Our network switches link sites up to 40 km apart at 40 Gb/s. We need a QSFP+ 40G ER4 optical transceiver that plugs into their existing cages and takes duplex LC cords. Sizes are in mm.

1. 30,000 a year. All parts except optics and electronics cost at most 6 USD a set.
2. Four electrical lanes of 10.3125 Gb/s each way; 1271, 1291, 1311 and 1331 nm on one single-mode fibre each way; 40 km at 0.4 dB/km.
3. 3.3 V, at most 3.5 W. Case 0 to 70 °C, cooled by the cage's heat sink, which rests on the flat top.
4. Body in the cage: 18.35 × 8.5, each ±0.1. Its rear end is 4.2 past the cage's stop, which needs a recess in the top at least 10.6 wide and 1.2 deep. Anything larger stays at least 48.2 in front of the stop, and within 19 wide, 3.4 above and 1.6 below the body.
5. The cage holds the module by a spring flap each side, 29.6 ±0.1 in front of the stop. A 125 N pull on the cords must not free or damage it.
6. Host connector: card edge 16.4 × 1.0, each ±0.1, 38 contacts at 0.8 pitch, its middle 2.75 above the body's underside, its end 2.5 past the stop. Parts under the card may be 15 wide, at least 2 below its middle, and end up to 3.8 past the stop. All else lower than 1.9 above its middle ends 3 before the stop.
7. LC ports: 4.69 square, 6.25 ±0.05 apart, fibre face 9.9 ±0.1 behind the plug's catch.
8. Swapped live by hand, without tools. It withstands 60 N pushing in and comes out at 30 N or less.
9. Plugs fill 30 in front of the ports, 13 wide; their 2 mm cords run straight on. The release is reachable past them and stays within 60 of the ports.
10. At most 60 g.
11. The switch keeps its Class A emissions approval. Ports arrive capped against dust.

The designer's answer:

Sizes are in mm. x runs back from the port face, y from the middle, and z up from the lowest point of the nose. The body's underside is at z 1.3 and its top at z 9.8.

**What the cage and the cords load**

1. Three forces matter: 125 N on the cords while latched, 60 N pushing in, and 30 N pulling out. The cord's pull must go from the ports to the cage's flaps by the shortest stiff path. The connector's forces act on the card edge, so the board needs its own stops in both directions.

**Fitting the optics into 8.5 mm**

2. I buy one sealed transmitter and one sealed receiver, each with four colours and an LC receptacle. Eight single-colour cans in a row, even at 3 mm each, would take 24 mm in a body 18.35 wide. The fibre loses 40 × 0.4 = 16 dB before connectors, so the receiver uses avalanche diodes. Plain photodiodes are less sensitive and would need an optical amplifier, for which there is no room.

3. The boxes are 5.3 high and lie at mid-height, z 5.55. With a heat pad of 0.8 on each side, the walls get (8.5 − 5.3 − 1.6) / 2 = 0.8 each. At the card's height, z 4.05, a box would reach down to z 1.4, which leaves 0.1 for pad and wall. The optics therefore sit 1.5 above the card's middle, and flexible tails with a slack loop bridge the step.

4. Walls of 0.8, dropping to 0.65 over the label recess, settle the body's material. Both shells are zinc, hot-chamber die cast and nickel plated. Machined aluminium would be lighter, but milling two shells with ports and channels does not suit a 6 USD set. Cast aluminium is harder to fill at this wall and wears its dies faster. The 60 g limit leaves room for zinc, which also conducts heat and shields.

5. The shells part at z 4.3, and at z 3.2 under the ports. A split on the optical axis would halve the ports. Here the port's side walls, roof and catches are in the upper shell, together with the upper half of the groove for the optics' flanges, so the 9.9 from catch to fibre does not cross the seam. The port gasket, 1.5 squeezed to 1.25, presses the flanges back against the groove.

**Holding by the shell, releasing by a strip**

6. The flaps bear on shoulders cast in both shells at x 39.2, which is 29.6 before the stop at 68.8. The alternative is to let the release slider carry the cord's pull. Its two teeth bear on 2 × 0.4 × 0.65 = 0.52 mm², so 125 N would give about 240 MPa, above the zinc's yield. The slider only lifts the flaps and passes on the hand's pull and push.

7. A swinging bail needs the space in front of the ports, which the plugs fill. I use a straight pull: a slider of 0.4 stainless steel 304 with an arm along each side and a bridge over the nose. Its stroke is 1.6. A ramp of 33.5° lifts each flap to a crest flush with the body's side, 0.25 above the end of the square shoulder.

8. Two return springs of 0.25 wire, 1.5 outside and 7.5 free, have 13 active coils. The rate is 80,000 × 0.25⁴ / (8 × 1.25³ × 13) = 1.54 N/mm. Fitted at 6.15 and pressed to 4.55, the pair gives 4.2 to 9.1 N. Each sits in a pocket against a tang bent in from the arm.

9. A tooth 1.8 long under each side plate runs in a slot 3.4 long in the lower shell and ends the stroke both ways. At 30 N the teeth press the zinc with about 58 MPa, and at 60 N with 115 MPa.

10. The pull tab is TPU moulded over the slider's pierced plates. Its opening is 14.1 wide for the 13 wide plugs. The grip starts 35.4 in front of the ports and ends at 50.

**Keeping the card in place**

11. The board is FR4, 1.0 thick. Its card edge is wider than its neck, and those shoulders meet the shells' rear face. On at least 2 × 0.8 × 1.0 mm², 60 N gives 38 MPa at most. Two cast posts, 1.3 in diameter, stand in its notches and take the 30 N pull. With 15 N on each at a lever of 0.7, the bending stress is about 49 MPa.

12. Ground contacts must touch first, then supply, then signals. The board also needs a slow switch that powers the rest once the host allows it. Neither is drawn yet.

13. A guard plate 14.8 wide and 0.65 thick covers the card's underside in handling. It ends 2.5 past the stop, and its top is 2.1 below the card's middle.

**Heat and radio noise**

14. Each optical box has a silicone pad of 10 × 5 on both flat faces. At 5 W/m K a pad has 0.0008 / (5 × 50×10⁻⁶) = 3.2 K/W, so 1.2 W through two pads costs about 2 K. The chips have 4 × 4 pads above them and under the board, at 10 K/W each, against pedestals in the shells.

15. Conductive beads along the seam are squeezed from 0.6 to 0.45. The port gasket closes the front, and an insulating absorber strip closes the slot over the card.

**Making 30,000 a year**

- Shells: die cast, tumbled and plated. This asks for draft, side slides for the channels, a slide for the port catches, and cored screw pilots.
- Slider: progressive die. One thickness, with inside bend radii of at least 0.4.
- Tab: injection moulded round the slider, with holes in the plates that the TPU fills.
- Springs: coiled, then plated.
- Pads, port gasket, card strip and label: steel-rule die, so all are flat outlines.
- Bought: optics with tails, chips, bead compound, dust plug, and four M1.4 × 5.5 thread-forming screws with about 2.6 of length in the zinc.

**Order of assembly**

1. Solder the chips and the optics' tails to the board, and slip the port gasket over the receptacles.
2. Mould the tab over the slider.
3. Lay the upper shell on its back and stick in its pads and the card strip.
4. Set the slider's bridge on the nose, swing the arms in, and drop in the springs.
5. Lay in board and optics, notches over the posts and flanges into their groove.
6. Close with the lower shell, which carries its beads and pads, and drive four screws.
7. Check the slider's return, calibrate, and test hot and cold.
8. Stick on the label and fit the dust plug.

**Check against the brief**

1. Cost: not costed. Casting, stamping and die-cut flat parts serve it. Quotes for the set must come to 6 USD or less before release.
2. Link over 40 km: to be tested. The optics' data must first show the four wavelengths, 10.3125 Gb/s a lane, and a budget above 16 dB plus connectors.
3. Power: to be tested. Optics and the two main chips take 1.2 + 0.5 + 1.1 + 0.5 = 3.3 W, which leaves 0.2 W for the rest. The controller, the diodes' bias supply and the slow switch are still to be drawn and added up. At a 70 °C case the laser driver should reach about 85 °C, also to be tested.
4. Cage: met as drawn. The section is 18.35 × 8.5, the end 4.2 past the stop, and the stop recess 17.05 wide and 1.9 deep (least 10.6 and 1.2). The nose ends 49.8 before the stop (least 48.2). Nose and tab are 18.4 wide at most, 1.7 above and 1.3 below the body (most 19, 3.4 and 1.6).
5. Latch: position met as drawn at 29.6; the castings have to hold its ±0.1. The 125 N hold is to be tested; I estimate about 125 MPa on the shoulders.
6. Connector: met as drawn. The card is 16.4 × 1.0, its middle 2.75 above the underside, and ends 2.5 past the stop, and the shells' rear faces end 3.4 before it (least 3). The guard's 14.8, 2.1 and 2.5 keep to 15, 2 and 3.8. The 38 contacts at 0.8 pitch belong to the board's artwork and are to be checked there.
7. LC ports: met as drawn. They are 4.69 high, and 4.69 wide at the roof, which draft opens to 4.77 at the floor. They lie 6.25 apart, with 9.9 from catch to fibre. The receptacle's own tolerance has to fit in the ±0.1 there.
8. Swap: no tools needed. Live swapping needs the staggered contacts and the slow switch drawn first; it and the 60 N push are to be tested. So is the release force, estimated at 22 N with the cage's flaps. Whether the drag of connector and heat sink keeps the whole pull within 30 N is to be worked out.
9. Reach: met. The grip starts at 35.4, past the plugs' 30, and clears the cords by about 0.6, and the tab is 51.6 out when pulled, of 60 allowed.
10. Mass: met, 47 g of at most 60.
11. Emissions: to be tested. Dust plug: fitted.

Two thin places stay open. The guard reaches 6 × 23 × 5.9 / (14.8 × 0.65²) = 130 MPa with 23 N at its tip, about 0.6 of yield. Only 0.1 of height is left to thicken it. A keyway along one top edge leaves a post 0.65 thick at that edge's rear corner, which reaches about the same stress with 15 N at its tip. Both need care in handling before insertion. The stop recess must be narrowed towards 10.6 to thicken the post, and the guard needs a transport cap over the card end, which isn't in the model yet.

design.py (build123d, millimetres) builds the pieces and their assembly, and ends with product, the parts list, where each made piece names the folder of its shop programs. Its other words: bodies: what moves as one, the first standing still; joins: how the copies of a body hold; joints: a tree, each at 0 in the pose drawn; holds_by: the pair that keeps a setting, or hand, or load; flexible: thin and springy; stops: copies that meet at the end of a range; springs: their two ends; order: each copy with the way it comes from, and how far; show: about six seconds of the product at work; stands: false if it is held, hung or bolted down; mounted: what a wall, door or bench holds; comes_out: pulls right out; part_of: the larger machine; in_place: wound, tied or threaded where it sits; yearly: how many are made in a year; spec: the ratings, loads, sizes and flows of such a product; turn: leaves its place by turning; tools: tool points with their payload.

FILE: design.py
"""QSFP+ 40G ER4 optical transceiver. x runs from the fibre ports to the card edge."""

from build123d import *


# Body: QSFP module, SFF-8661
WIDTH, HEIGHT, LENGTH, BOTTOM = 18.35, 8.5, 73, 1.3
SIDE, TOP, MID, SEAM = WIDTH / 2, BOTTOM + HEIGHT, BOTTOM + HEIGHT / 2, BOTTOM + 3
STOP = LENGTH - 4.2  # meets the cage's stop
SHOULDER, SHOULDER_BEVEL = STOP - 29.6, 0.25  # takes the cage's latch flaps
REAR, LIP, LIP_TOP, THINNEST, THIN, WALL = 65.4, 7.2, 7.9, 0.6, 0.65, 1
KEY_X, KEY_END, KEY_Y = 52.6, 70, -7
LIP_HOLE, LIP_HOLE_PITCH = 2.2, 12.6
GUARD_W = 14.8  # passes under the card into the QSFP connector, which takes 15 at most
NOSE, RAMP, CAP_X, CAP_TOP = 19, 1.8, 10.7, 11.2
CHIN_X, CHIN_SLOPE, SILL_Y, SILL_TOP = 4, 1.1, 7.6, 1.15
CAP_RECESS, RECESS_DEPTH = (12.8, 16.6, 16.5), 0.15
LABEL_X, LABEL_L, LABEL_W, LABEL_T, LABEL_R = 43.2, 27, 14.8, 0.1, 0.8
GROOVE_X, GROOVE_PITCH, GROOVES, GROOVE_W, GROOVE_LONG, GROOVE_SHORT = 5.1, 1.8, 7, 0.8, 15.6, 10.8
DRAFT, FIT_DRAFT, RUN, PLAY, FIT, LEAD = 1.5, 0.5, 0.15, 0.1, 0.05, 0.3

# Card edge: QSFP, SFF-8679
CARD_W, CARD_T, CARD_Z, CARD_END = 16.4, 1, BOTTOM + 2.25, STOP + 2.5
CARD_TOP, CARD_BEVEL = CARD_Z + CARD_T, 0.3
BOARD_X, FRONT_W, WIDE_X, BOARD_W, NECK_X, NECK_W = 39, 12.2, 43.1, 15, 61, 12.8
POST_D, POST_L, LAND_L, LAND_W = 1.3, 1.7, 1.7, 0.9  # posts key the board, and lands hold its four corners
POST_X, POST_Y = NECK_X + FIT + POST_D / 2, NECK_W / 2 + FIT + POST_D / 2

# Ports: duplex LC adapter, IEC 61754-20
PORT, PORT_PITCH, CATCH = 4.69, 6.25, 4.85
STUB, PORT_END, PORT_FLOOR, PORT_ROOF = CATCH + 9.9, CATCH + 8.8, MID - PORT / 2, MID + PORT / 2
LEVER_W, CATCH_GAP, CATCH_LIP, CATCH_TOP, SCOOP_R = 3.6, 2.7, 10.2, 10.9, 3
RAIL_TOP = PORT_ROOF + THIN  # rails a little thicker, so that they fill
CATCH_UNDER = RAIL_TOP + 1.1  # each catch ramps down from its lip to the slot for the plug's ears
PORTS = (PORT_PITCH / 2, -PORT_PITCH / 2)  # transmit, receive

# Optics, chips and the room for them
BARREL_D, BARREL_X, FERRULE_D, FLANGE_D, FLANGE_X, FLANGE_T = 2.9, STUB - 4.05, 1.25, 4.2, 15.9, 1
BOX_X, BOX_END, BOX_W, BOX_H, FEED_L = 19.5, 32.5, 5.8, 5.3, 2
FLEX_W, FLEX_T, FLEX_LAP, FLEX_LOOP = 5.4, 0.1, 1.8, 0.9
CHIP_X, CHIP, CHIP_H = 48.5, 4, 0.85
SADDLE_END, ROOM_W, BAY_X, BAY_END = 17.8, 12.6, WIDE_X + LAND_L, NECK_X - LAND_L
GASKET_D, GASKET_T, GASKET_GAP = 4.8, 1.5, 1.25
PAD_X, PAD_L, PAD_W, PAD_T, PAD_R, SQUEEZE = (BOX_X + BOX_END) / 2, 10, 5, 1, 0.5, 0.8
FLOOR, ROOF = MID - BOX_H / 2 - PAD_T * SQUEEZE, MID + BOX_H / 2 + PAD_T * SQUEEZE
PEDESTAL, LOW_PEDESTAL, PEDESTAL_L, LEDGE = CARD_TOP + CHIP_H + PAD_T * SQUEEZE, CARD_Z - PAD_T * SQUEEZE, CHIP + 0.6, 0.3
STRIP_W, STRIP_T, STRIP_R = NECK_W - 2 * LEDGE, 1, 0.2

# Seam gasket: BEAD is its middle line on the lower shell, and the upper shell's rebate squeezes it to BEAD_GAP
BEAD_W, BEAD_H, BEAD_GAP, BEAD_Y, BEAD_OUT, BEAD_TURN = 0.5, 0.6, 0.45, 6.6, 8.1, WIDE_X - 0.8
BEAD = [(PORT_END + LEAD, BEAD_Y), (BEAD_TURN, BEAD_Y), (BEAD_TURN, BEAD_OUT), (POST_X - RUN, BEAD_OUT)]

# Release slider: ARM is the middle line of its strip, seen from above; the cage's flap drops into the hollow, and the crest lifts it out
SHEET, BEND_R, DIP_R, STROKE = 0.4, 0.4, 15, 1.6
PLATE_Y, ARM_Y, ARM_H, CAM_H = SIDE - THINNEST - PLAY - SHEET / 2, 8.95, 6, 2.2
EAR_X, EAR_TOP, EAR_HOLE, EAR_HOLES = -1.5, 10, 1.3, [(x, z) for x in (0.4, 3) for z in (3.9, 6.3, 8.7)]
ARM = [(EAR_X, PLATE_Y), (12.1, PLATE_Y), (12.9, ARM_Y), (34, ARM_Y),
       (38.55, 7.85), (40.25, SIDE - SHEET / 2), (40.85, SIDE - SHEET / 2)]  # a ramp under 35 degrees to a flush crest
JOG, JOG_END, DIP, HOLLOW, CREST, TIP = ARM[1:]
WIDE_ARM = ARM[:4] + [tuple(a + 0.92 * (b - a) for a, b in zip(DIP, HOLLOW))]  # the full height ends before the hollow's bend
ARM_LOW, ARM_TOP = MID - ARM_H / 2, MID + ARM_H / 2
SLOT_Y, CHANNEL_Y, HOLLOW_Y = PLATE_Y - SHEET / 2 - PLAY, ARM_Y - SHEET / 2 - PLAY, HOLLOW[1] - SHEET / 2
BRIDGE_X, BRIDGE_END, BRIDGE_Z, BRIDGE_NOTCH = 5.7, 10.5, 11.05, (10.2, 0.8)
WINDOW_X, WINDOW_END, WINDOW_H, TANG_X, TANG_TIP, TANG_H = 18.4, 22.4, 3.2, 20, 7.2, 1.9
SPRING_D, SPRING_WIRE, SPRING_FREE, SPRING_X, SPRING_Y = 1.5, 0.25, 7.5, PORT_END, 7.8
TOOTH_X, TOOTH_END, TOOTH_H = 7.4, 9.2, 1.1  # ends the stroke both ways in a slot of the chin, and carries pull and push
TANG_FACE = TANG_X - SHEET / 2
SPRING_L, POCKET_END, POCKET_Y, POCKET_H = TANG_FACE - SPRING_X, TANG_FACE - STROKE - 3 * PLAY, SPRING_Y - SPRING_D / 2 - PLAY, SPRING_D + 2 * RUN

# Pull tab: WAVE is the top edge of its arms, from the kink to the end
TAB_W, TAB_ARM, TAB_T, TAB_TOP, TAB_REAR, TAB_R, TAB_EDGE = 18.4, 2.15, 2.3, 11.5, 5.5, 4, 0.4
WAVE = [(-19.3, TAB_TOP), (-28.5, 9.3), (-36.5, 9.6), (-50, 9.5)]
ROOT_X, ROOT_CHAMFER, GRIP_X, GRIP_T = -3.1, (1.9, 2.45), -35.4, 1.2
SNOUT_Y = TAB_W / 2 - TAB_ARM - RUN

# Dust plug
PLUG_L, PLUG_W, PLUG_H, PLUG_Z = 3.8, 12.4, 6.5, 5
PRONG, PRONG_L, CUP_D, CUP_L, RIB_W, RIB_L, RIB_GRIP = 4.55, 13, BARREL_D - 0.3, 5, 1, 4, 0.2

# Screws: M1.4 thread-forming, with the countersunk head of JCIS 10-70; x, y, height of the head, diameter of its recess
SCREW_D, SCREW_L, HEAD_D, HEAD_RIM, PILOT_D, CLEAR_D = 1.4, 5.5, 2, 0.18, 1.25, 1.6
FRONT_SCREW = (9.6, 6.75, 0.4, 2.7)  # a little further in, to leave a wall beside the thread
REAR_SCREW = (REAR - THINNEST - CLEAR_D / 2, SIDE - THINNEST - CLEAR_D / 2, BOTTOM + PLAY, 2.3)
SCREWS = [(x, side * y, z, d) for x, y, z, d in (FRONT_SCREW, REAR_SCREW) for side in (-1, 1)]

CUT = Mode.SUBTRACT


def level(z):
    return Plane.XY.offset(z)


def across(x):
    return Plane.YZ.offset(x)


def span(u0, u1, width, at=(0,), r=0, mode=Mode.ADD):
    """Rectangles from u0 to u1, each centred on one of at."""
    with Locations([((u0 + u1) / 2, v) for v in at]):
        if r:
            RectangleRounded(u1 - u0, width, r, mode=mode)
        else:
            Rectangle(u1 - u0, width, mode=mode)


def flanks(*points):
    """An outline from the points on one side, and its mirror image on the other."""
    Polygon(*points, align=None)
    Polygon(*[(x, -y) for x, y in reversed(points)], align=None)


def edge_strips(x0, x1, y0, y1=SIDE):
    span(x0, x1, y1 - y0, ((y0 + y1) / 2, -(y0 + y1) / 2))


def channels():
    """The room that the slider sweeps in both sides of the body."""
    flanks((0, SNOUT_Y), (BRIDGE_X, SNOUT_Y), (BRIDGE_X, SLOT_Y), (JOG[0] + SHEET, SLOT_Y), (JOG_END[0] + SHEET, CHANNEL_Y),
           (DIP[0] - STROKE - 1, CHANNEL_Y), (HOLLOW[0] - STROKE - LEAD, HOLLOW_Y), (SHOULDER, HOLLOW_Y),
           (SHOULDER, SIDE - SHOULDER_BEVEL), (SHOULDER + SHOULDER_BEVEL, SIDE), (0, SIDE))


def room(x0, x1, width, z):
    """A drafted pocket from the seam to the height z, with round corners."""
    with BuildPart(mode=Mode.PRIVATE) as pocket:
        with BuildSketch(level(SEAM)):
            span(x0, x1, width, r=0.8)
        extrude(amount=z - SEAM, taper=DRAFT)
        fillet(pocket.edges().filter_by_position(Axis.Z, z - FIT, z + FIT), 0.4)
    return pocket.part


def board_seat():
    add(board_outline(REAR + RUN))
    offset(amount=RUN)


def optics_seats():
    """Half-round seats for both barrels, and the groove for their flanges and the gasket, with a lead-in along its front edge."""
    groove_x, seat_r = FLANGE_X - GASKET_GAP, (BARREL_D + FIT) / 2
    with BuildPart(mode=Mode.PRIVATE) as seats:
        with BuildSketch(across(PORT_END - 1)):
            with Locations([(y, MID) for y in PORTS]):
                Circle(seat_r)
        extrude(amount=BOX_X - PORT_END)
        with BuildSketch(across(groove_x)):
            with Locations((0, MID)):
                SlotCenterToCenter(PORT_PITCH, GASKET_D)
        extrude(amount=GASKET_GAP + FLANGE_T)
        with Locations([Location((groove_x - LEAD / 2, y, MID), (0, 90, 0)) for y in PORTS]):
            Cone(seat_r, seat_r + LEAD, LEAD)
        with BuildSketch(Plane.XZ):
            with Locations((groove_x, MID)):
                RegularPolygon(LEAD + PLAY, 4)
        extrude(amount=(PORT_PITCH + GASKET_D - PLAY) / 2, both=True)
    return seats.part


def make_upper_shell():
    with BuildPart() as shell:
        with BuildSketch(Plane.XZ):
            Polygon((0, PORT_FLOOR), (PORT_END, PORT_FLOOR), (PORT_END, SEAM), (REAR, SEAM), (REAR, LIP), (LENGTH, LIP),
                    (LENGTH, TOP), (NOSE, TOP), (NOSE - RAMP, CAP_TOP), (CAP_X, CAP_TOP), (CAP_X, CATCH_TOP),
                    (0, CATCH_TOP), align=None)
            with Locations((-SCOOP_R + 0.3, RAIL_TOP + FIT + SCOOP_R)):
                SlotCenterToCenter(2 * SCOOP_R, 2 * SCOOP_R, mode=CUT)
        extrude(amount=SIDE, both=True)

        # Side channels, the notches for the cams, and the nose under the bridge
        with BuildSketch(level(0)):
            channels()
        extrude(amount=ARM_TOP + RUN, mode=CUT)
        with BuildSketch(level(SEAM)):
            edge_strips(SHOULDER, TIP[0] + 2 * PLAY, HOLLOW_Y)
        extrude(amount=CAM_H + 2 * RUN, mode=CUT)
        with BuildSketch(level(ARM_TOP)):
            flanks((0, SNOUT_Y), (BRIDGE_X, SNOUT_Y), (BRIDGE_X, SLOT_Y), (CAP_X, SLOT_Y), (CAP_X + SIDE - SLOT_Y, SIDE), (0, SIDE))
        extrude(amount=CAP_TOP, mode=CUT)
        with BuildSketch(across(BRIDGE_X)):  # room for the bridge's bends
            with Locations((SLOT_Y, CATCH_TOP), (-SLOT_Y, CATCH_TOP)):
                RegularPolygon(BEND_R, 4)
        extrude(amount=CAP_X - BRIDGE_X, mode=CUT)

        # Spring pockets, and taller slots in which the tangs run free
        with BuildSketch(level(SEAM)):
            edge_strips(SPRING_X, TANG_FACE, POCKET_Y)
        extrude(amount=MID + POCKET_H / 2 - SEAM, mode=CUT)
        with BuildSketch(level(SEAM)):
            edge_strips(POCKET_END, TANG_FACE + SHEET + 2 * PLAY, POCKET_Y)
        extrude(amount=MID + TANG_H / 2 + RUN + PLAY - SEAM, mode=CUT)

        # LC ports: bores, lever slots between the rails, catches, and the wells behind them
        with BuildSketch(level(PORT_FLOOR)):
            span(-1, PORT_END + FIT, PORT + 0.08, PORTS)
        extrude(amount=PORT, taper=FIT_DRAFT, mode=CUT)
        with BuildSketch(level(PORT_ROOF)):
            span(-1, PORT_END, LEVER_W, PORTS)
        extrude(amount=CATCH_UNDER - PORT_ROOF, mode=CUT)
        rail = [(LEVER_W / 2, RAIL_TOP), (PORT / 2, RAIL_TOP + 0.1)]
        catch = [(PORT / 2, CATCH_UNDER), (CATCH_GAP / 2, CATCH_UNDER), (CATCH_GAP / 2, CAP_TOP)]
        for x0, x1, wall in ((0, CATCH, rail + catch), (CATCH, CAP_X, rail + [(PORT / 2 + 0.3, CAP_TOP)])):
            with BuildSketch(across(x0)):
                with Locations([(y, 0) for y in PORTS]):
                    Polygon(*wall, *[(-y, z) for y, z in reversed(wall)], align=None)
            extrude(amount=x1 - x0, mode=CUT)
        for y in PORTS:
            with BuildSketch(Plane.XZ.offset(y)):
                Polygon((0, CATCH_UNDER), (CATCH - LEAD, CATCH_UNDER), (SCOOP_R, CATCH_LIP), (0, CATCH_LIP), align=None)
            extrude(amount=PORT / 2, both=True, mode=CUT)

        # Room for optics and board, with a heat pedestal over the chips
        add(room(SADDLE_END, CHIP_X - PEDESTAL_L / 2, ROOM_W, ROOF), mode=CUT)
        add(room(CHIP_X + PEDESTAL_L / 2, REAR - WALL, ROOM_W, ROOF), mode=CUT)
        add(room(BAY_X, BAY_END, BOARD_W, PEDESTAL), mode=CUT)
        with BuildSketch(level(SEAM)):
            span(PORT_END, SADDLE_END + 1, ROOM_W)
        extrude(amount=MID - SEAM, mode=CUT)
        add(optics_seats(), mode=CUT)

        # Rebates for the seam gaskets, the board and the card strip; lands over the board's corners, and posts in its notches
        with BuildSketch(level(SEAM)):
            board_seat()
            span(PORT_END, WIDE_X, 2 * (BEAD_Y + RUN) + BEAD_W)
            span(BEAD_TURN - BEAD_W / 2 - RUN, POST_X, 2 * (BEAD_OUT + RUN) + BEAD_W, r=LEAD)
        extrude(amount=BEAD_GAP, mode=CUT)
        with BuildSketch(level(CARD_TOP)):
            span(REAR - 2 * WALL, REAR, STRIP_W + 2 * PLAY)
        extrude(amount=STRIP_T * SQUEEZE, mode=CUT)
        with BuildSketch(level(SEAM + BEAD_GAP)):
            for x in (WIDE_X, BAY_END):
                edge_strips(x + PLAY, x + LAND_L - PLAY, BOARD_W / 2 - LAND_W, BOARD_W / 2)
        extrude(amount=CARD_TOP + FIT - SEAM - BEAD_GAP)
        with BuildPart() as posts:
            with Locations([(POST_X, y, SEAM + BEAD_GAP - POST_L / 2) for y in (POST_Y, -POST_Y)]):
                Cylinder(POST_D / 2, POST_L)
            chamfer(posts.edges().group_by(Axis.Z)[0], LEAD)

        # Stop recess, keyway, holes in the lip, recess in the cap
        with BuildSketch(level(LIP_TOP)):
            span(STOP, LENGTH, WIDTH - 2 * THIN)
            span(KEY_X, KEY_END, SIDE + KEY_Y, ((KEY_Y - SIDE) / 2,))
        extrude(amount=TOP - LIP_TOP, mode=CUT)
        with BuildSketch(level(LIP)):
            span(STOP + FIT, STOP + FIT + LIP_HOLE, LIP_HOLE, (LIP_HOLE_PITCH / 2, -LIP_HOLE_PITCH / 2), r=0.5)
        extrude(amount=LIP_TOP - LIP, mode=CUT)
        with BuildSketch(level(CAP_TOP)):
            span(*CAP_RECESS, r=0.5)
        extrude(amount=-RECESS_DEPTH, mode=CUT)

        # Cored pilots, in which the screws form their threads
        for x, y, z, _ in SCREWS:
            with Locations((x, y, z)):
                Cylinder(PILOT_D / 2, 2 * (SCREW_L + LEAD), mode=CUT)
    return shell.part


def make_lower_shell():
    with BuildPart() as shell:
        with BuildSketch(Plane.XZ):
            Polygon((0.3, 0), (NOSE - RAMP, 0), (NOSE, BOTTOM), (REAR, BOTTOM), (REAR, SEAM), (PORT_END + PLAY, SEAM),
                    (PORT_END + PLAY, PORT_FLOOR), (0, PORT_FLOOR), (0, 0.3), align=None)
        extrude(amount=SIDE, both=True)

        # Side channels and the chin cut back for the tab's roots; slots for the slider's teeth
        with BuildSketch(level(ARM_LOW - RUN)):
            channels()
        extrude(amount=SEAM, mode=CUT)
        with BuildSketch(level(0)):
            edge_strips(0, CHIN_X, SILL_Y)
        extrude(amount=SEAM, mode=CUT)
        with BuildSketch(level(ARM_LOW - TOOTH_H - RUN)):
            edge_strips(TOOTH_X - STROKE, TOOTH_END, SLOT_Y, SLOT_Y + SHEET + 2 * PLAY)
        extrude(amount=TOOTH_H, mode=CUT)
        for side in (-1, 1):
            with BuildSketch(Plane.XZ.offset(side * SNOUT_Y)):
                Polygon((0, SILL_TOP), (CHIN_X, SILL_TOP), (CHIN_X + CHIN_SLOPE, ARM_LOW - RUN), (0, ARM_LOW - RUN), align=None)
            extrude(amount=side * SIDE, mode=CUT)

        # Room with a heat pedestal under the chips, board seat, sockets for the posts, optics saddle and spring floors
        add(room(SADDLE_END, REAR - WALL, ROOM_W, FLOOR), mode=CUT)
        add(room(BAY_X, BAY_END, BOARD_W - 2 * LEDGE, FLOOR), mode=CUT)
        with BuildSketch(level(LOW_PEDESTAL)):
            span(CHIP_X - PEDESTAL_L / 2, CHIP_X + PEDESTAL_L / 2, PORT_PITCH + PEDESTAL_L, r=PAD_R)
        extrude(amount=FLOOR - LOW_PEDESTAL, taper=-10)
        with BuildSketch(level(CARD_Z)):
            board_seat()
        extrude(amount=CARD_T, mode=CUT)
        with BuildSketch(level(CARD_Z)):  # keeps the rear wall off the signal pairs
            span(REAR - 2 * WALL, REAR, NECK_W - 1.6)
        extrude(amount=-RUN, mode=CUT)
        with BuildSketch(level(SEAM)):
            with Locations((POST_X, 0)):
                SlotCenterToCenter(2 * POST_Y, POST_D + 2 * FIT, rotation=90)
        extrude(amount=BEAD_GAP - POST_L - RUN, mode=CUT)
        with BuildSketch(level(SEAM)):
            span(PORT_END + PLAY, SADDLE_END, ROOM_W - 2 * PLAY)
        extrude(amount=MID - FIT - SEAM)
        add(optics_seats(), mode=CUT)
        with BuildSketch(level(SEAM)):
            edge_strips(SPRING_X + PLAY, POCKET_END, POCKET_Y + PLAY, CHANNEL_Y)
        extrude(amount=MID - POCKET_H / 2 - SEAM)

        # Guard under the card edge, a little thicker so that it fills
        with BuildSketch(level(BOTTOM)):
            span(REAR, CARD_END, GUARD_W)
        extrude(amount=THIN)
        chamfer(shell.edges().group_by(Axis.X)[-1].filter_by(Axis.Y), 0.15)

        # Label recess, grooves in the chin, countersinks
        with BuildSketch(level(BOTTOM)):
            with Locations((LABEL_X, 0)):
                RectangleRounded(LABEL_L + 0.6, LABEL_W + 0.6, 0.3)
        extrude(amount=RECESS_DEPTH, mode=CUT)
        for i in range(GROOVES):
            x = GROOVE_X + i * GROOVE_PITCH
            with BuildSketch(Plane(origin=(x, 0, 0))):
                SlotOverall(GROOVE_SHORT if abs(x - FRONT_SCREW[0]) < GROOVE_PITCH else GROOVE_LONG, GROOVE_W, rotation=90)
                split(bisect_by=Plane.YZ)
            revolve(axis=Axis((x, 0, 0), (0, 1, 0)), mode=CUT)
        for x, y, z, recess in SCREWS:
            with BuildSketch(Plane((x, y, z), x_dir=(1, 0, 0), z_dir=(0, -1, 0))):
                cone = HEAD_RIM + (HEAD_D - CLEAR_D) / 2
                Polygon((0, -1), (recess / 2, -1), (recess / 2, HEAD_RIM - (recess - HEAD_D) / 2), (CLEAR_D / 2, cone),
                        (CLEAR_D / 2, SEAM), (0, SEAM), align=None)
            revolve(axis=Axis((x, y, 0), (0, 0, 1)), mode=CUT)
    return shell.part


def bend_radius(corner):
    return DIP_R if corner == DIP else BEND_R


def strip(points):
    """The section of the slider's strip along a middle line with bent corners."""
    with BuildSketch(mode=Mode.PRIVATE) as section:
        with BuildLine() as middle:
            FilletPolyline(*points, radius=[bend_radius(corner) + SHEET / 2 for corner in points[1:-1]])
        trace(middle.line, line_width=SHEET)
    return section.sketch

def make_slider():
    chord, depth = BRIDGE_NOTCH
    with BuildPart() as slider:
        with BuildSketch():
            add(strip(WIDE_ARM))
        extrude(amount=EAR_TOP)
        with BuildSketch(Plane.XZ):
            span(EAR_X, BRIDGE_END, EAR_TOP - ARM_LOW, ((EAR_TOP + ARM_LOW) / 2,))
            span(TOOTH_X, TOOTH_END, 2 * TOOTH_H, (ARM_LOW,), r=LEAD)
            span(BRIDGE_X, SHOULDER, ARM_H, (MID,))
            span(WINDOW_X, WINDOW_END, WINDOW_H, (MID,), r=0.25, mode=CUT)
            with Locations(*EAR_HOLES):
                Circle(EAR_HOLE / 2, mode=CUT)
        extrude(amount=SIDE, both=True, mode=Mode.INTERSECT)
        with BuildSketch(level(MID - CAM_H / 2)):
            add(strip(ARM[2:]))
            span(0, HOLLOW[0] - 1, WIDTH, (ARM_Y,), mode=CUT)
        extrude(amount=CAM_H)
        chamfer(slider.edges().group_by(Axis.X)[-1].filter_by(Axis.Y), LEAD)  # finds its notch on the way back
        with BuildSketch(level(MID - TANG_H / 2)):
            add(strip([(WINDOW_X, ARM_Y), (TANG_X, ARM_Y), (TANG_X, TANG_TIP)]))
        extrude(amount=TANG_H)
        mirror(about=Plane.XZ)
        with BuildSketch(across(BRIDGE_X)):
            top = BRIDGE_Z + SHEET / 2
            add(strip([(-PLATE_Y, EAR_TOP), (-PLATE_Y, top), (PLATE_Y, top), (PLATE_Y, EAR_TOP)]))
        extrude(amount=BRIDGE_END - BRIDGE_X, dir=(1, 0, 0))
        with BuildSketch(level(BRIDGE_Z)):
            with BuildLine():
                arc = ThreePointArc((BRIDGE_X, -chord / 2), (BRIDGE_X + depth, 0), (BRIDGE_X, chord / 2))
                Line(arc @ 1, arc @ 0)
            make_face()
        extrude(amount=SHEET, dir=(0, 0, 1), mode=CUT)
    return slider.part


def wave(drop, depth):
    """The tab's side view: a band of this depth that begins drop under its top."""
    with BuildSketch(mode=Mode.PRIVATE) as band:
        with BuildLine():
            for down in (drop, drop + depth):
                kink, low, turn, end = [(x, z - down) for x, z in WAVE]
                Line((TAB_REAR, kink[1]), kink)
                dip = ThreePointArc(kink, low, turn)
                TangentArc(turn, end, tangent=dip % 1)
            for x, z in ((TAB_REAR, TAB_TOP), WAVE[-1]):
                Line((x, z - drop), (x, z - drop - depth))
        make_face()
    return band.sketch


def tab_body():
    end, under = WAVE[-1][0], TAB_TOP - TAB_T
    inner, arms = TAB_W - 2 * TAB_ARM, ((TAB_W - TAB_ARM) / 2, (TAB_ARM - TAB_W) / 2)
    with BuildPart() as tab:
        with BuildSketch(Plane.XZ):
            add(wave(0, TAB_T))
        extrude(amount=TAB_W / 2, both=True)
        with BuildSketch():
            span(end + 0.05, TAB_REAR + 2 * TAB_R, TAB_W, r=TAB_R)
            span(end + TAB_ARM, TAB_REAR + 2 * TAB_R, inner, r=TAB_R - 1.5, mode=CUT)
        extrude(amount=TAB_TOP + 1, mode=Mode.INTERSECT)
        faces = tab.faces().filter_by(lambda face: abs(face.normal_at().Z) > 0.8)
        rims = [e for f in faces for e in f.edges() if e.bounding_box().size.X > 0.01 or e.center().X < end + 3]
        fillet(rims, TAB_EDGE)

        # Dished grip
        with BuildPart():
            with BuildSketch(Plane.XZ):
                add(wave(TAB_T - GRIP_T - FIT, GRIP_T))
            extrude(amount=TAB_W / 2, both=True)
            with BuildSketch():
                span(end + 1, GRIP_X + TAB_R, TAB_W - 2, r=TAB_R - 1)
                span(GRIP_X, 0, TAB_W, mode=CUT)
            extrude(amount=TAB_TOP, mode=Mode.INTERSECT)

        # Roots, moulded round the slider's ears
        with BuildPart() as roots:
            with BuildSketch(level(under + 0.5)):
                span(ROOT_X - 1, TAB_REAR, TAB_ARM, arms)
            extrude(amount=BOTTOM - under - 0.5, taper=FIT_DRAFT)
            with BuildSketch(Plane.XZ) as root:
                Polygon((ROOT_X, BOTTOM), (TAB_REAR - ROOT_CHAMFER[0], BOTTOM), (TAB_REAR, BOTTOM + ROOT_CHAMFER[1]), (TAB_REAR, TAB_TOP),
                        (ROOT_X - 2, TAB_TOP), (ROOT_X - 2, under), (ROOT_X - 0.1, under), align=None)
                fillet(root.vertices().sort_by_distance((ROOT_X, under))[0], 0.9)
            extrude(amount=TAB_W, both=True, mode=Mode.INTERSECT)
            fillet(roots.edges().filter_by(lambda e: abs(e.center().Y) > TAB_W / 2 - 0.2 and e.center().Z < under + FIT and e.center().X < TAB_REAR - 0.2), 0.3)
    return tab.part


def make_pull_tab():
    with BuildPart() as tab:
        add(tab_body())
        add(make_slider(), mode=CUT)
    return tab.part


def board_outline(card_x=REAR + FIT):
    """The notches' front ends take the pull on the posts, and the card's shoulders take the push on the shells' rear face."""
    with BuildSketch(mode=Mode.PRIVATE) as outline:
        span(BOARD_X, WIDE_X, FRONT_W)
        span(WIDE_X, NECK_X, BOARD_W)
        span(NECK_X, card_x, NECK_W)
        span(card_x, CARD_END, CARD_W)
        fillet(outline.vertices(), 0.5)
    return outline.sketch


def make_board():
    with BuildPart() as board:
        extrude(board_outline(), amount=CARD_T)
        with BuildSketch(Plane.XZ):
            with Locations((CARD_END, 0), (CARD_END, CARD_T)):
                RegularPolygon(CARD_BEVEL, 4)
        extrude(amount=CARD_W, both=True, mode=CUT)
    return board.part


def make_optics():
    """A sealed four-lane transmitter or receiver with its LC receptacle, about the optical axis."""
    with BuildPart() as optics:
        with BuildSketch():
            barrel, flange, bore = BARREL_D / 2, FLANGE_D / 2, FERRULE_D / 2
            Polygon((STUB, 0), (BOX_X, 0), (BOX_X, flange), (BOX_X - 1.2, flange), (BOX_X - 1.2, barrel), (FLANGE_X + FLANGE_T, barrel),
                    (FLANGE_X + FLANGE_T, flange), (FLANGE_X, flange), (FLANGE_X, barrel), (BARREL_X + 0.2, barrel),
                    (BARREL_X, barrel - 0.2), (BARREL_X, bore + 0.3), (BARREL_X + 0.3, bore), (STUB, bore), align=None)
        revolve(axis=Axis.X)
        with BuildSketch():
            span(BOX_X, BOX_END, BOX_W, r=0.6)
        extrude(amount=BOX_H / 2, both=True)
        with BuildSketch():
            span(BOX_END - 1, BOX_END + FEED_L, FLEX_W)
        extrude(amount=CARD_T / 2, both=True)
    return optics.part


def make_flex():
    """A flex tail from the optics' feedthrough over a slack loop down to the board."""
    feed, drop = BOX_END + FEED_L, MID + CARD_T / 2 - CARD_TOP
    with BuildPart() as flex:
        with BuildSketch(Plane.XZ):
            with BuildLine() as middle:
                FilletPolyline((feed - 1.5, drop), (feed + 0.5, drop), (feed + 1.7, drop + FLEX_LOOP), (BOARD_X - 0.8, 0), (BOARD_X + FLEX_LAP, 0), radius=1)
            trace(middle.line, line_width=FLEX_T)
        extrude(amount=FLEX_W / 2, both=True)
    return flex.part


def flat(length, width, thickness, r):
    with BuildPart() as piece:
        with BuildSketch():
            RectangleRounded(length, width, r)
        extrude(amount=thickness)
    return piece.part


def make_chip():
    return flat(CHIP, CHIP, CHIP_H, 0.1)


def make_optics_pad():
    return flat(PAD_L, PAD_W, PAD_T, PAD_R)


def make_chip_pad():
    return flat(CHIP, CHIP, PAD_T, PAD_R)


def make_card_strip():
    """Presses the card onto the lower shell, and fills the slot over it."""
    return flat(WALL, STRIP_W, STRIP_T, STRIP_R)


def make_seam_gasket():
    with BuildPart() as bead:
        with BuildSketch():
            with BuildLine() as middle:
                FilletPolyline(*BEAD, radius=BEAD_W)
            trace(middle.line, line_width=BEAD_W)
        extrude(amount=BEAD_H / 2, both=True)
    return bead.part


def make_label():
    return flat(LABEL_L, LABEL_W, LABEL_T, LABEL_R)


def make_gasket():
    with BuildPart() as gasket:
        with BuildSketch():
            SlotCenterToCenter(PORT_PITCH, GASKET_D, rotation=90)
            with Locations([(0, y) for y in PORTS]):
                Circle(BARREL_D / 2, mode=CUT)
        extrude(amount=GASKET_T)
    return gasket.part


def make_dust_plug():
    """About the middle between the ports; the prongs stretch over the barrels and their ribs grip the ports' walls."""
    ports = [(y, 0) for y in PORTS]
    with BuildPart() as plug:
        with BuildSketch(across(0)):
            with Locations((0, PLUG_Z - MID)):
                RectangleRounded(PLUG_W, PLUG_H, 0.2)
        extrude(amount=-PLUG_L, taper=FIT_DRAFT)
        with BuildSketch(across(0)):
            with Locations(ports):
                RectangleRounded(PRONG, PRONG, 0.4)
        extrude(amount=PRONG_L)
        chamfer(plug.edges().group_by(Axis.X)[-1], 0.3)
        with BuildSketch(across(RIB_L)) as ribs:
            with Locations(ports):
                SlotOverall(PORT + 2 * RIB_GRIP, RIB_W)
        extrude(amount=-RIB_L)
        extrude(ribs.sketch, amount=1, taper=20)
        with BuildSketch(across(PRONG_L)):
            with Locations(ports):
                Circle(CUP_D / 2)
        extrude(amount=-CUP_L, mode=CUT)
    return plug.part


def make_spring():
    with BuildPart() as spring:
        with BuildSketch():
            Circle(SPRING_D / 2)
            Circle(SPRING_D / 2 - SPRING_WIRE, mode=CUT)
        extrude(amount=SPRING_L)
    return spring.part


def make_screw():
    """Its origin is the middle of the head's face."""
    with BuildPart() as screw:
        with BuildSketch(Plane.XZ):
            Polygon((0, 0), (0, -SCREW_L), (SCREW_D / 2 - 0.2, -SCREW_L), (SCREW_D / 2, 0.3 - SCREW_L),
                    (SCREW_D / 2, -HEAD_RIM - (HEAD_D - SCREW_D) / 2), (HEAD_D / 2, -HEAD_RIM), (HEAD_D / 2, 0), align=None)
        revolve(axis=Axis.Z)
        for angle in (45, 135):
            with BuildSketch(Plane.XZ.rotated((0, 0, angle))):
                Polygon((-0.75, 0), (-0.2, -0.7), (0.2, -0.7), (0.75, 0), align=None)
            extrude(amount=0.16, both=True, mode=CUT)
    return screw.part


if __name__ == "__main__":
    optics, flex, chip, spring, screw = make_optics(), make_flex(), make_chip(), make_spring(), make_screw()
    optics_pad, chip_pad, bead = make_optics_pad(), make_chip_pad(), make_seam_gasket()
    assembly = Compound(children=[
        Location((0, 0, 0)) * make_upper_shell(),  # Upper shell-1
        Location((0, 0, 0)) * make_lower_shell(),  # Lower shell-1
        Location((0, 0, 0)) * make_slider(),  # Release slider-1
        Location((0, 0, 0)) * make_pull_tab(),  # Pull tab-1
        *[Location((SPRING_X, y, MID), (0, 90, 0)) * spring for y in (SPRING_Y, -SPRING_Y)],  # Return spring
        Location((0, 0, CARD_Z)) * make_board(),  # Circuit board-1
        Location((0, PORTS[0], MID)) * optics,  # Transmitter-1
        Location((0, PORTS[1], MID)) * optics,  # Receiver-1
        *[Location((0, y, z)) * flex for z in (CARD_TOP + FLEX_T / 2, CARD_Z - FLEX_T / 2) for y in PORTS],  # Flex tail
        Location((CHIP_X, PORTS[0], CARD_TOP)) * chip,  # Laser driver-1
        Location((CHIP_X, PORTS[1], CARD_TOP)) * chip,  # Limiting amplifier-1
        *[Location((PAD_X, y, z)) * optics_pad for z in (ROOF - PAD_T, FLOOR) for y in PORTS],  # Optics pad
        *[Location((CHIP_X, y, z)) * chip_pad for z in (PEDESTAL - PAD_T, LOW_PEDESTAL) for y in PORTS],  # Chip pad
        Location((REAR - WALL / 2, 0, CARD_TOP - STRIP_T * (1 - SQUEEZE))) * make_card_strip(),  # Card strip-1
        *[Location((0, 0, SEAM + BEAD_H / 2), (turn, 0, 0)) * bead for turn in (0, 180)],  # Seam gasket
        Location((FLANGE_X - GASKET_T, 0, MID), (0, 90, 0)) * make_gasket(),  # Port gasket-1
        *[Location((x, y, z), (180, 0, 0)) * screw for x, y, z, _ in SCREWS],  # Screw
        Location((LABEL_X, 0, BOTTOM + RECESS_DEPTH - LABEL_T)) * make_label(),  # Label-1
        Location((0, 0, MID)) * make_dust_plug(),  # Dust plug-1
    ])

UP, DOWN, FRONT, BACK = [0, 0, 1], [0, 0, -1], [-1, 0, 0], [1, 0, 0]
product = {
    "name": "QSFP+ 40G ER4 optical transceiver",
    "yearly": 30000,
    "part_of": "network switch",
    "stands": False,
    "mounted": ["Upper shell-1"],  # both shells lie latched in the host's cage, without screws
    "pieces": {
        "Upper shell": {"folder": "upper_shell", "material": "zinc", "finish": "#d4d4d4 nickel"},
        "Lower shell": {"folder": "lower_shell", "material": "zinc", "finish": "#d4d4d4 nickel"},
        "Release slider": {"folder": "slider", "material": "stainless steel 304", "finish": "#cfcfcf stainless steel"},  # half-hard strip
        "Pull tab": {"folder": "pull_tab", "material": "TPU", "finish": "#dc2c40 plastic"},
        "Return spring": {"folder": "spring", "material": "spring steel", "finish": "nickel"},  # music wire
        "Circuit board": {"folder": "board", "material": "FR4", "finish": "green"},  # low-loss laminate
        "Optics pad": {"folder": "optics_pad", "material": "silicone", "finish": "#7d8fa8 rubber"},  # soft gap filler, 5 W/m K
        "Chip pad": {"folder": "chip_pad", "material": "silicone", "finish": "#7d8fa8 rubber"},  # soft gap filler, 5 W/m K
        "Port gasket": {"folder": "gasket", "material": "silicone", "finish": "dark grey rubber"},  # conductive grade; it shields, and seals no water
        "Card strip": {"folder": "card_strip", "material": "silicone", "finish": "dark grey rubber"},  # insulating microwave absorber
        "Label": {"folder": "label", "material": "PET", "finish": "white plastic"},
        "Dust plug": {"bought": "duplex LC transceiver dust plug", "material": "rubber EPDM", "finish": "black rubber", "grams": 0.9},
        # The compound is bought, and is dispensed onto the lower shell and cured there; it shields, and seals no water
        "Seam gasket": {"bought": "form-in-place conductive silicone bead 0.5 x 0.6", "material": "silicone", "finish": "dark grey rubber", "grams": 0.03},
        # Both optics are gold-plated iron-nickel-cobalt boxes with stainless receptacles
        "Transmitter": {"bought": "4 x 10G CWDM DFB laser TOSA with LC receptacle 1.2 W", "material": "steel", "finish": "gold", "grams": 3},
        "Receiver": {"bought": "4 x 10G CWDM APD ROSA with LC receptacle 0.5 W", "material": "steel", "finish": "gold", "grams": 3},
        # The flex tails are no stock part: the optics' maker supplies them, already soldered on
        "Flex tail": {"bought": "polyimide flex jumper, 13 ways at 0.4", "finish": "#c8781e plastic", "grams": 0.01, "flexible": True},
        "Laser driver": {"bought": "quad DFB laser driver chip QFN-32 4 x 4 3.3 V 1.1 W", "finish": "black plastic", "grams": 0.04},
        "Limiting amplifier": {"bought": "quad limiting amplifier chip QFN-32 4 x 4 3.3 V 0.5 W", "finish": "black plastic", "grams": 0.04},
        "Screw": {"bought": "thread-forming countersunk micro screw M1.4x5.5, cross recess, thread lock", "material": "steel", "finish": "nickel", "grams": 0.07,
                  "threads": [{"male": True, "d": SCREW_D, "pitch": -0.3, "from": [0, 0, -0.6], "to": [0, 0, -SCREW_L]}]},
    },
    "bodies": {"shell": ["Upper shell-1"], "latch": ["Release slider-1", "Pull tab-1"], "plug": ["Dust plug-1"]},
    "joins": [
        ["Pull tab-1", "Release slider-1", "overmould"],
        ["Laser driver-1", "Circuit board-1", "solder"],
        ["Limiting amplifier-1", "Circuit board-1", "solder"],
        *[[f"Flex tail-{i}", "Circuit board-1", "solder"] for i in (1, 2, 3, 4)],
        *[[f"Flex tail-{i}", "Transmitter-1" if i % 2 else "Receiver-1", "solder"] for i in (1, 2, 3, 4)],
        # The pads and the strip cling by their own tack until the shells squeeze them
        *[[f"{pad}-{i}", "Upper shell-1" if i < 3 else "Lower shell-1", "glue"] for pad in ("Optics pad", "Chip pad") for i in (1, 2, 3, 4)],
        ["Card strip-1", "Upper shell-1", "glue"],
        *[[f"Seam gasket-{i}", "Lower shell-1", "glue"] for i in (1, 2)],
        ["Label-1", "Lower shell-1", "glue"],
    ],
    "joints": [
        {"name": "release", "type": "slide", "on": "shell", "moves": "latch", "at": [TOOTH_X, 0, MID], "axis": FRONT, "range": [0, STROKE]},
        {"name": "uncap", "type": "slide", "on": "shell", "moves": "plug", "at": [0, 0, MID], "axis": FRONT, "range": [0, 18],
         "comes_out": True, "holds_by": ["Dust plug-1", "Upper shell-1"]},
    ],
    "stops": [{"joint": "release", "at": end, "between": ["Release slider-1", "Lower shell-1"]} for end in (0, STROKE)],
    "springs": [{"copy": f"Return spring-{i}", "from": ["shell", [SPRING_X, y, MID]], "to": ["latch", [TANG_FACE, y, MID]]}
                for i, y in ((1, SPRING_Y), (2, -SPRING_Y))],
    "order": [
        {"group": "latch", "steps": [{"put": ["Release slider-1"]}, {"put": ["Pull tab-1"], "in_place": "poured"}]},
        *[{"group": unit.lower(), "steps": [{"put": [f"{unit}-1"]}, {"put": [f"Flex tail-{i}"], "from": UP, "travel": 6},
                                            {"put": [f"Flex tail-{i + 2}"], "from": DOWN, "travel": 6}]}
          for i, unit in ((1, "Transmitter"), (2, "Receiver"))],  # as the optics' maker supplies them
        {"group": "engine", "steps": [
            {"put": ["Circuit board-1"]},
            {"put": ["Laser driver-1", "Limiting amplifier-1"], "from": UP, "travel": 5},
            {"put": ["@transmitter"], "from": FRONT, "travel": 5},
            {"put": ["@receiver"], "from": FRONT, "travel": 5},
            {"put": ["Port gasket-1"], "from": FRONT, "travel": 8}]},
        {"group": "cover", "steps": [
            {"put": ["Lower shell-1"]},
            {"put": ["Seam gasket-1", "Seam gasket-2"], "in_place": "poured"},
            {"put": ["Optics pad-3", "Optics pad-4", "Chip pad-3", "Chip pad-4"], "from": UP, "travel": 6}]},
        {"put": ["Upper shell-1"]},
        {"put": ["Optics pad-1", "Optics pad-2", "Chip pad-1", "Chip pad-2", "Card strip-1"], "from": DOWN, "travel": 10},
        {"put": ["@latch"], "turn": {"at": [BRIDGE_END, 0, BRIDGE_Z], "axis": [0, 1, 0], "angle": 28}, "from": FRONT, "travel": 45},
        {"put": ["Return spring-1", "Return spring-2"], "from": DOWN, "travel": 8},
        {"put": ["@engine"], "from": DOWN, "travel": 12},
        {"put": ["@cover"], "from": DOWN, "travel": 12},
        {"put": [f"Screw-{i}" for i in (1, 2, 3, 4)], "from": DOWN, "travel": 10},
        {"put": ["Label-1"], "from": DOWN, "travel": 5},
        {"put": ["Dust plug-1"], "from": FRONT, "travel": 18},
    ],
    "show": [
        {"move": {"uncap": 18}, "seconds": 1.5},
        {"move": {"release": STROKE}, "seconds": 0.8},
        {"move": {"release": 0}, "seconds": 0.5},
        {"move": {"release": STROKE}, "seconds": 0.8},
        {"move": {"release": 0}, "seconds": 0.5},
        {"move": {"uncap": 0}, "seconds": 1.5},
    ],
    "spec": {
        "size": [LENGTH - WAVE[-1][0], WIDTH + PLAY, TAB_TOP], "grams": 47, "volts": 3.3, "watts": 3.5, "celsius": [0, 70],
        "mates": [["Upper shell-1", "QSFP module"], ["Upper shell-1", "LC adapter"]],
        "swap": {"pull": FRONT, "grip": "Pull tab-1", "release": "release", "tools": False},
        "loads": [{"joint": "release", "newtons": 30}, {"on": "Pull tab-1", "newtons": 30, "way": FRONT, "at": [WAVE[-1][0] + 5, 0, 8.5]},
                  *[{"on": "Circuit board-1", "newtons": newtons, "way": way, "at": [CARD_END, 0, CARD_Z + CARD_T / 2]}
                    for newtons, way in ((60, FRONT), (30, BACK))]],
    },
}
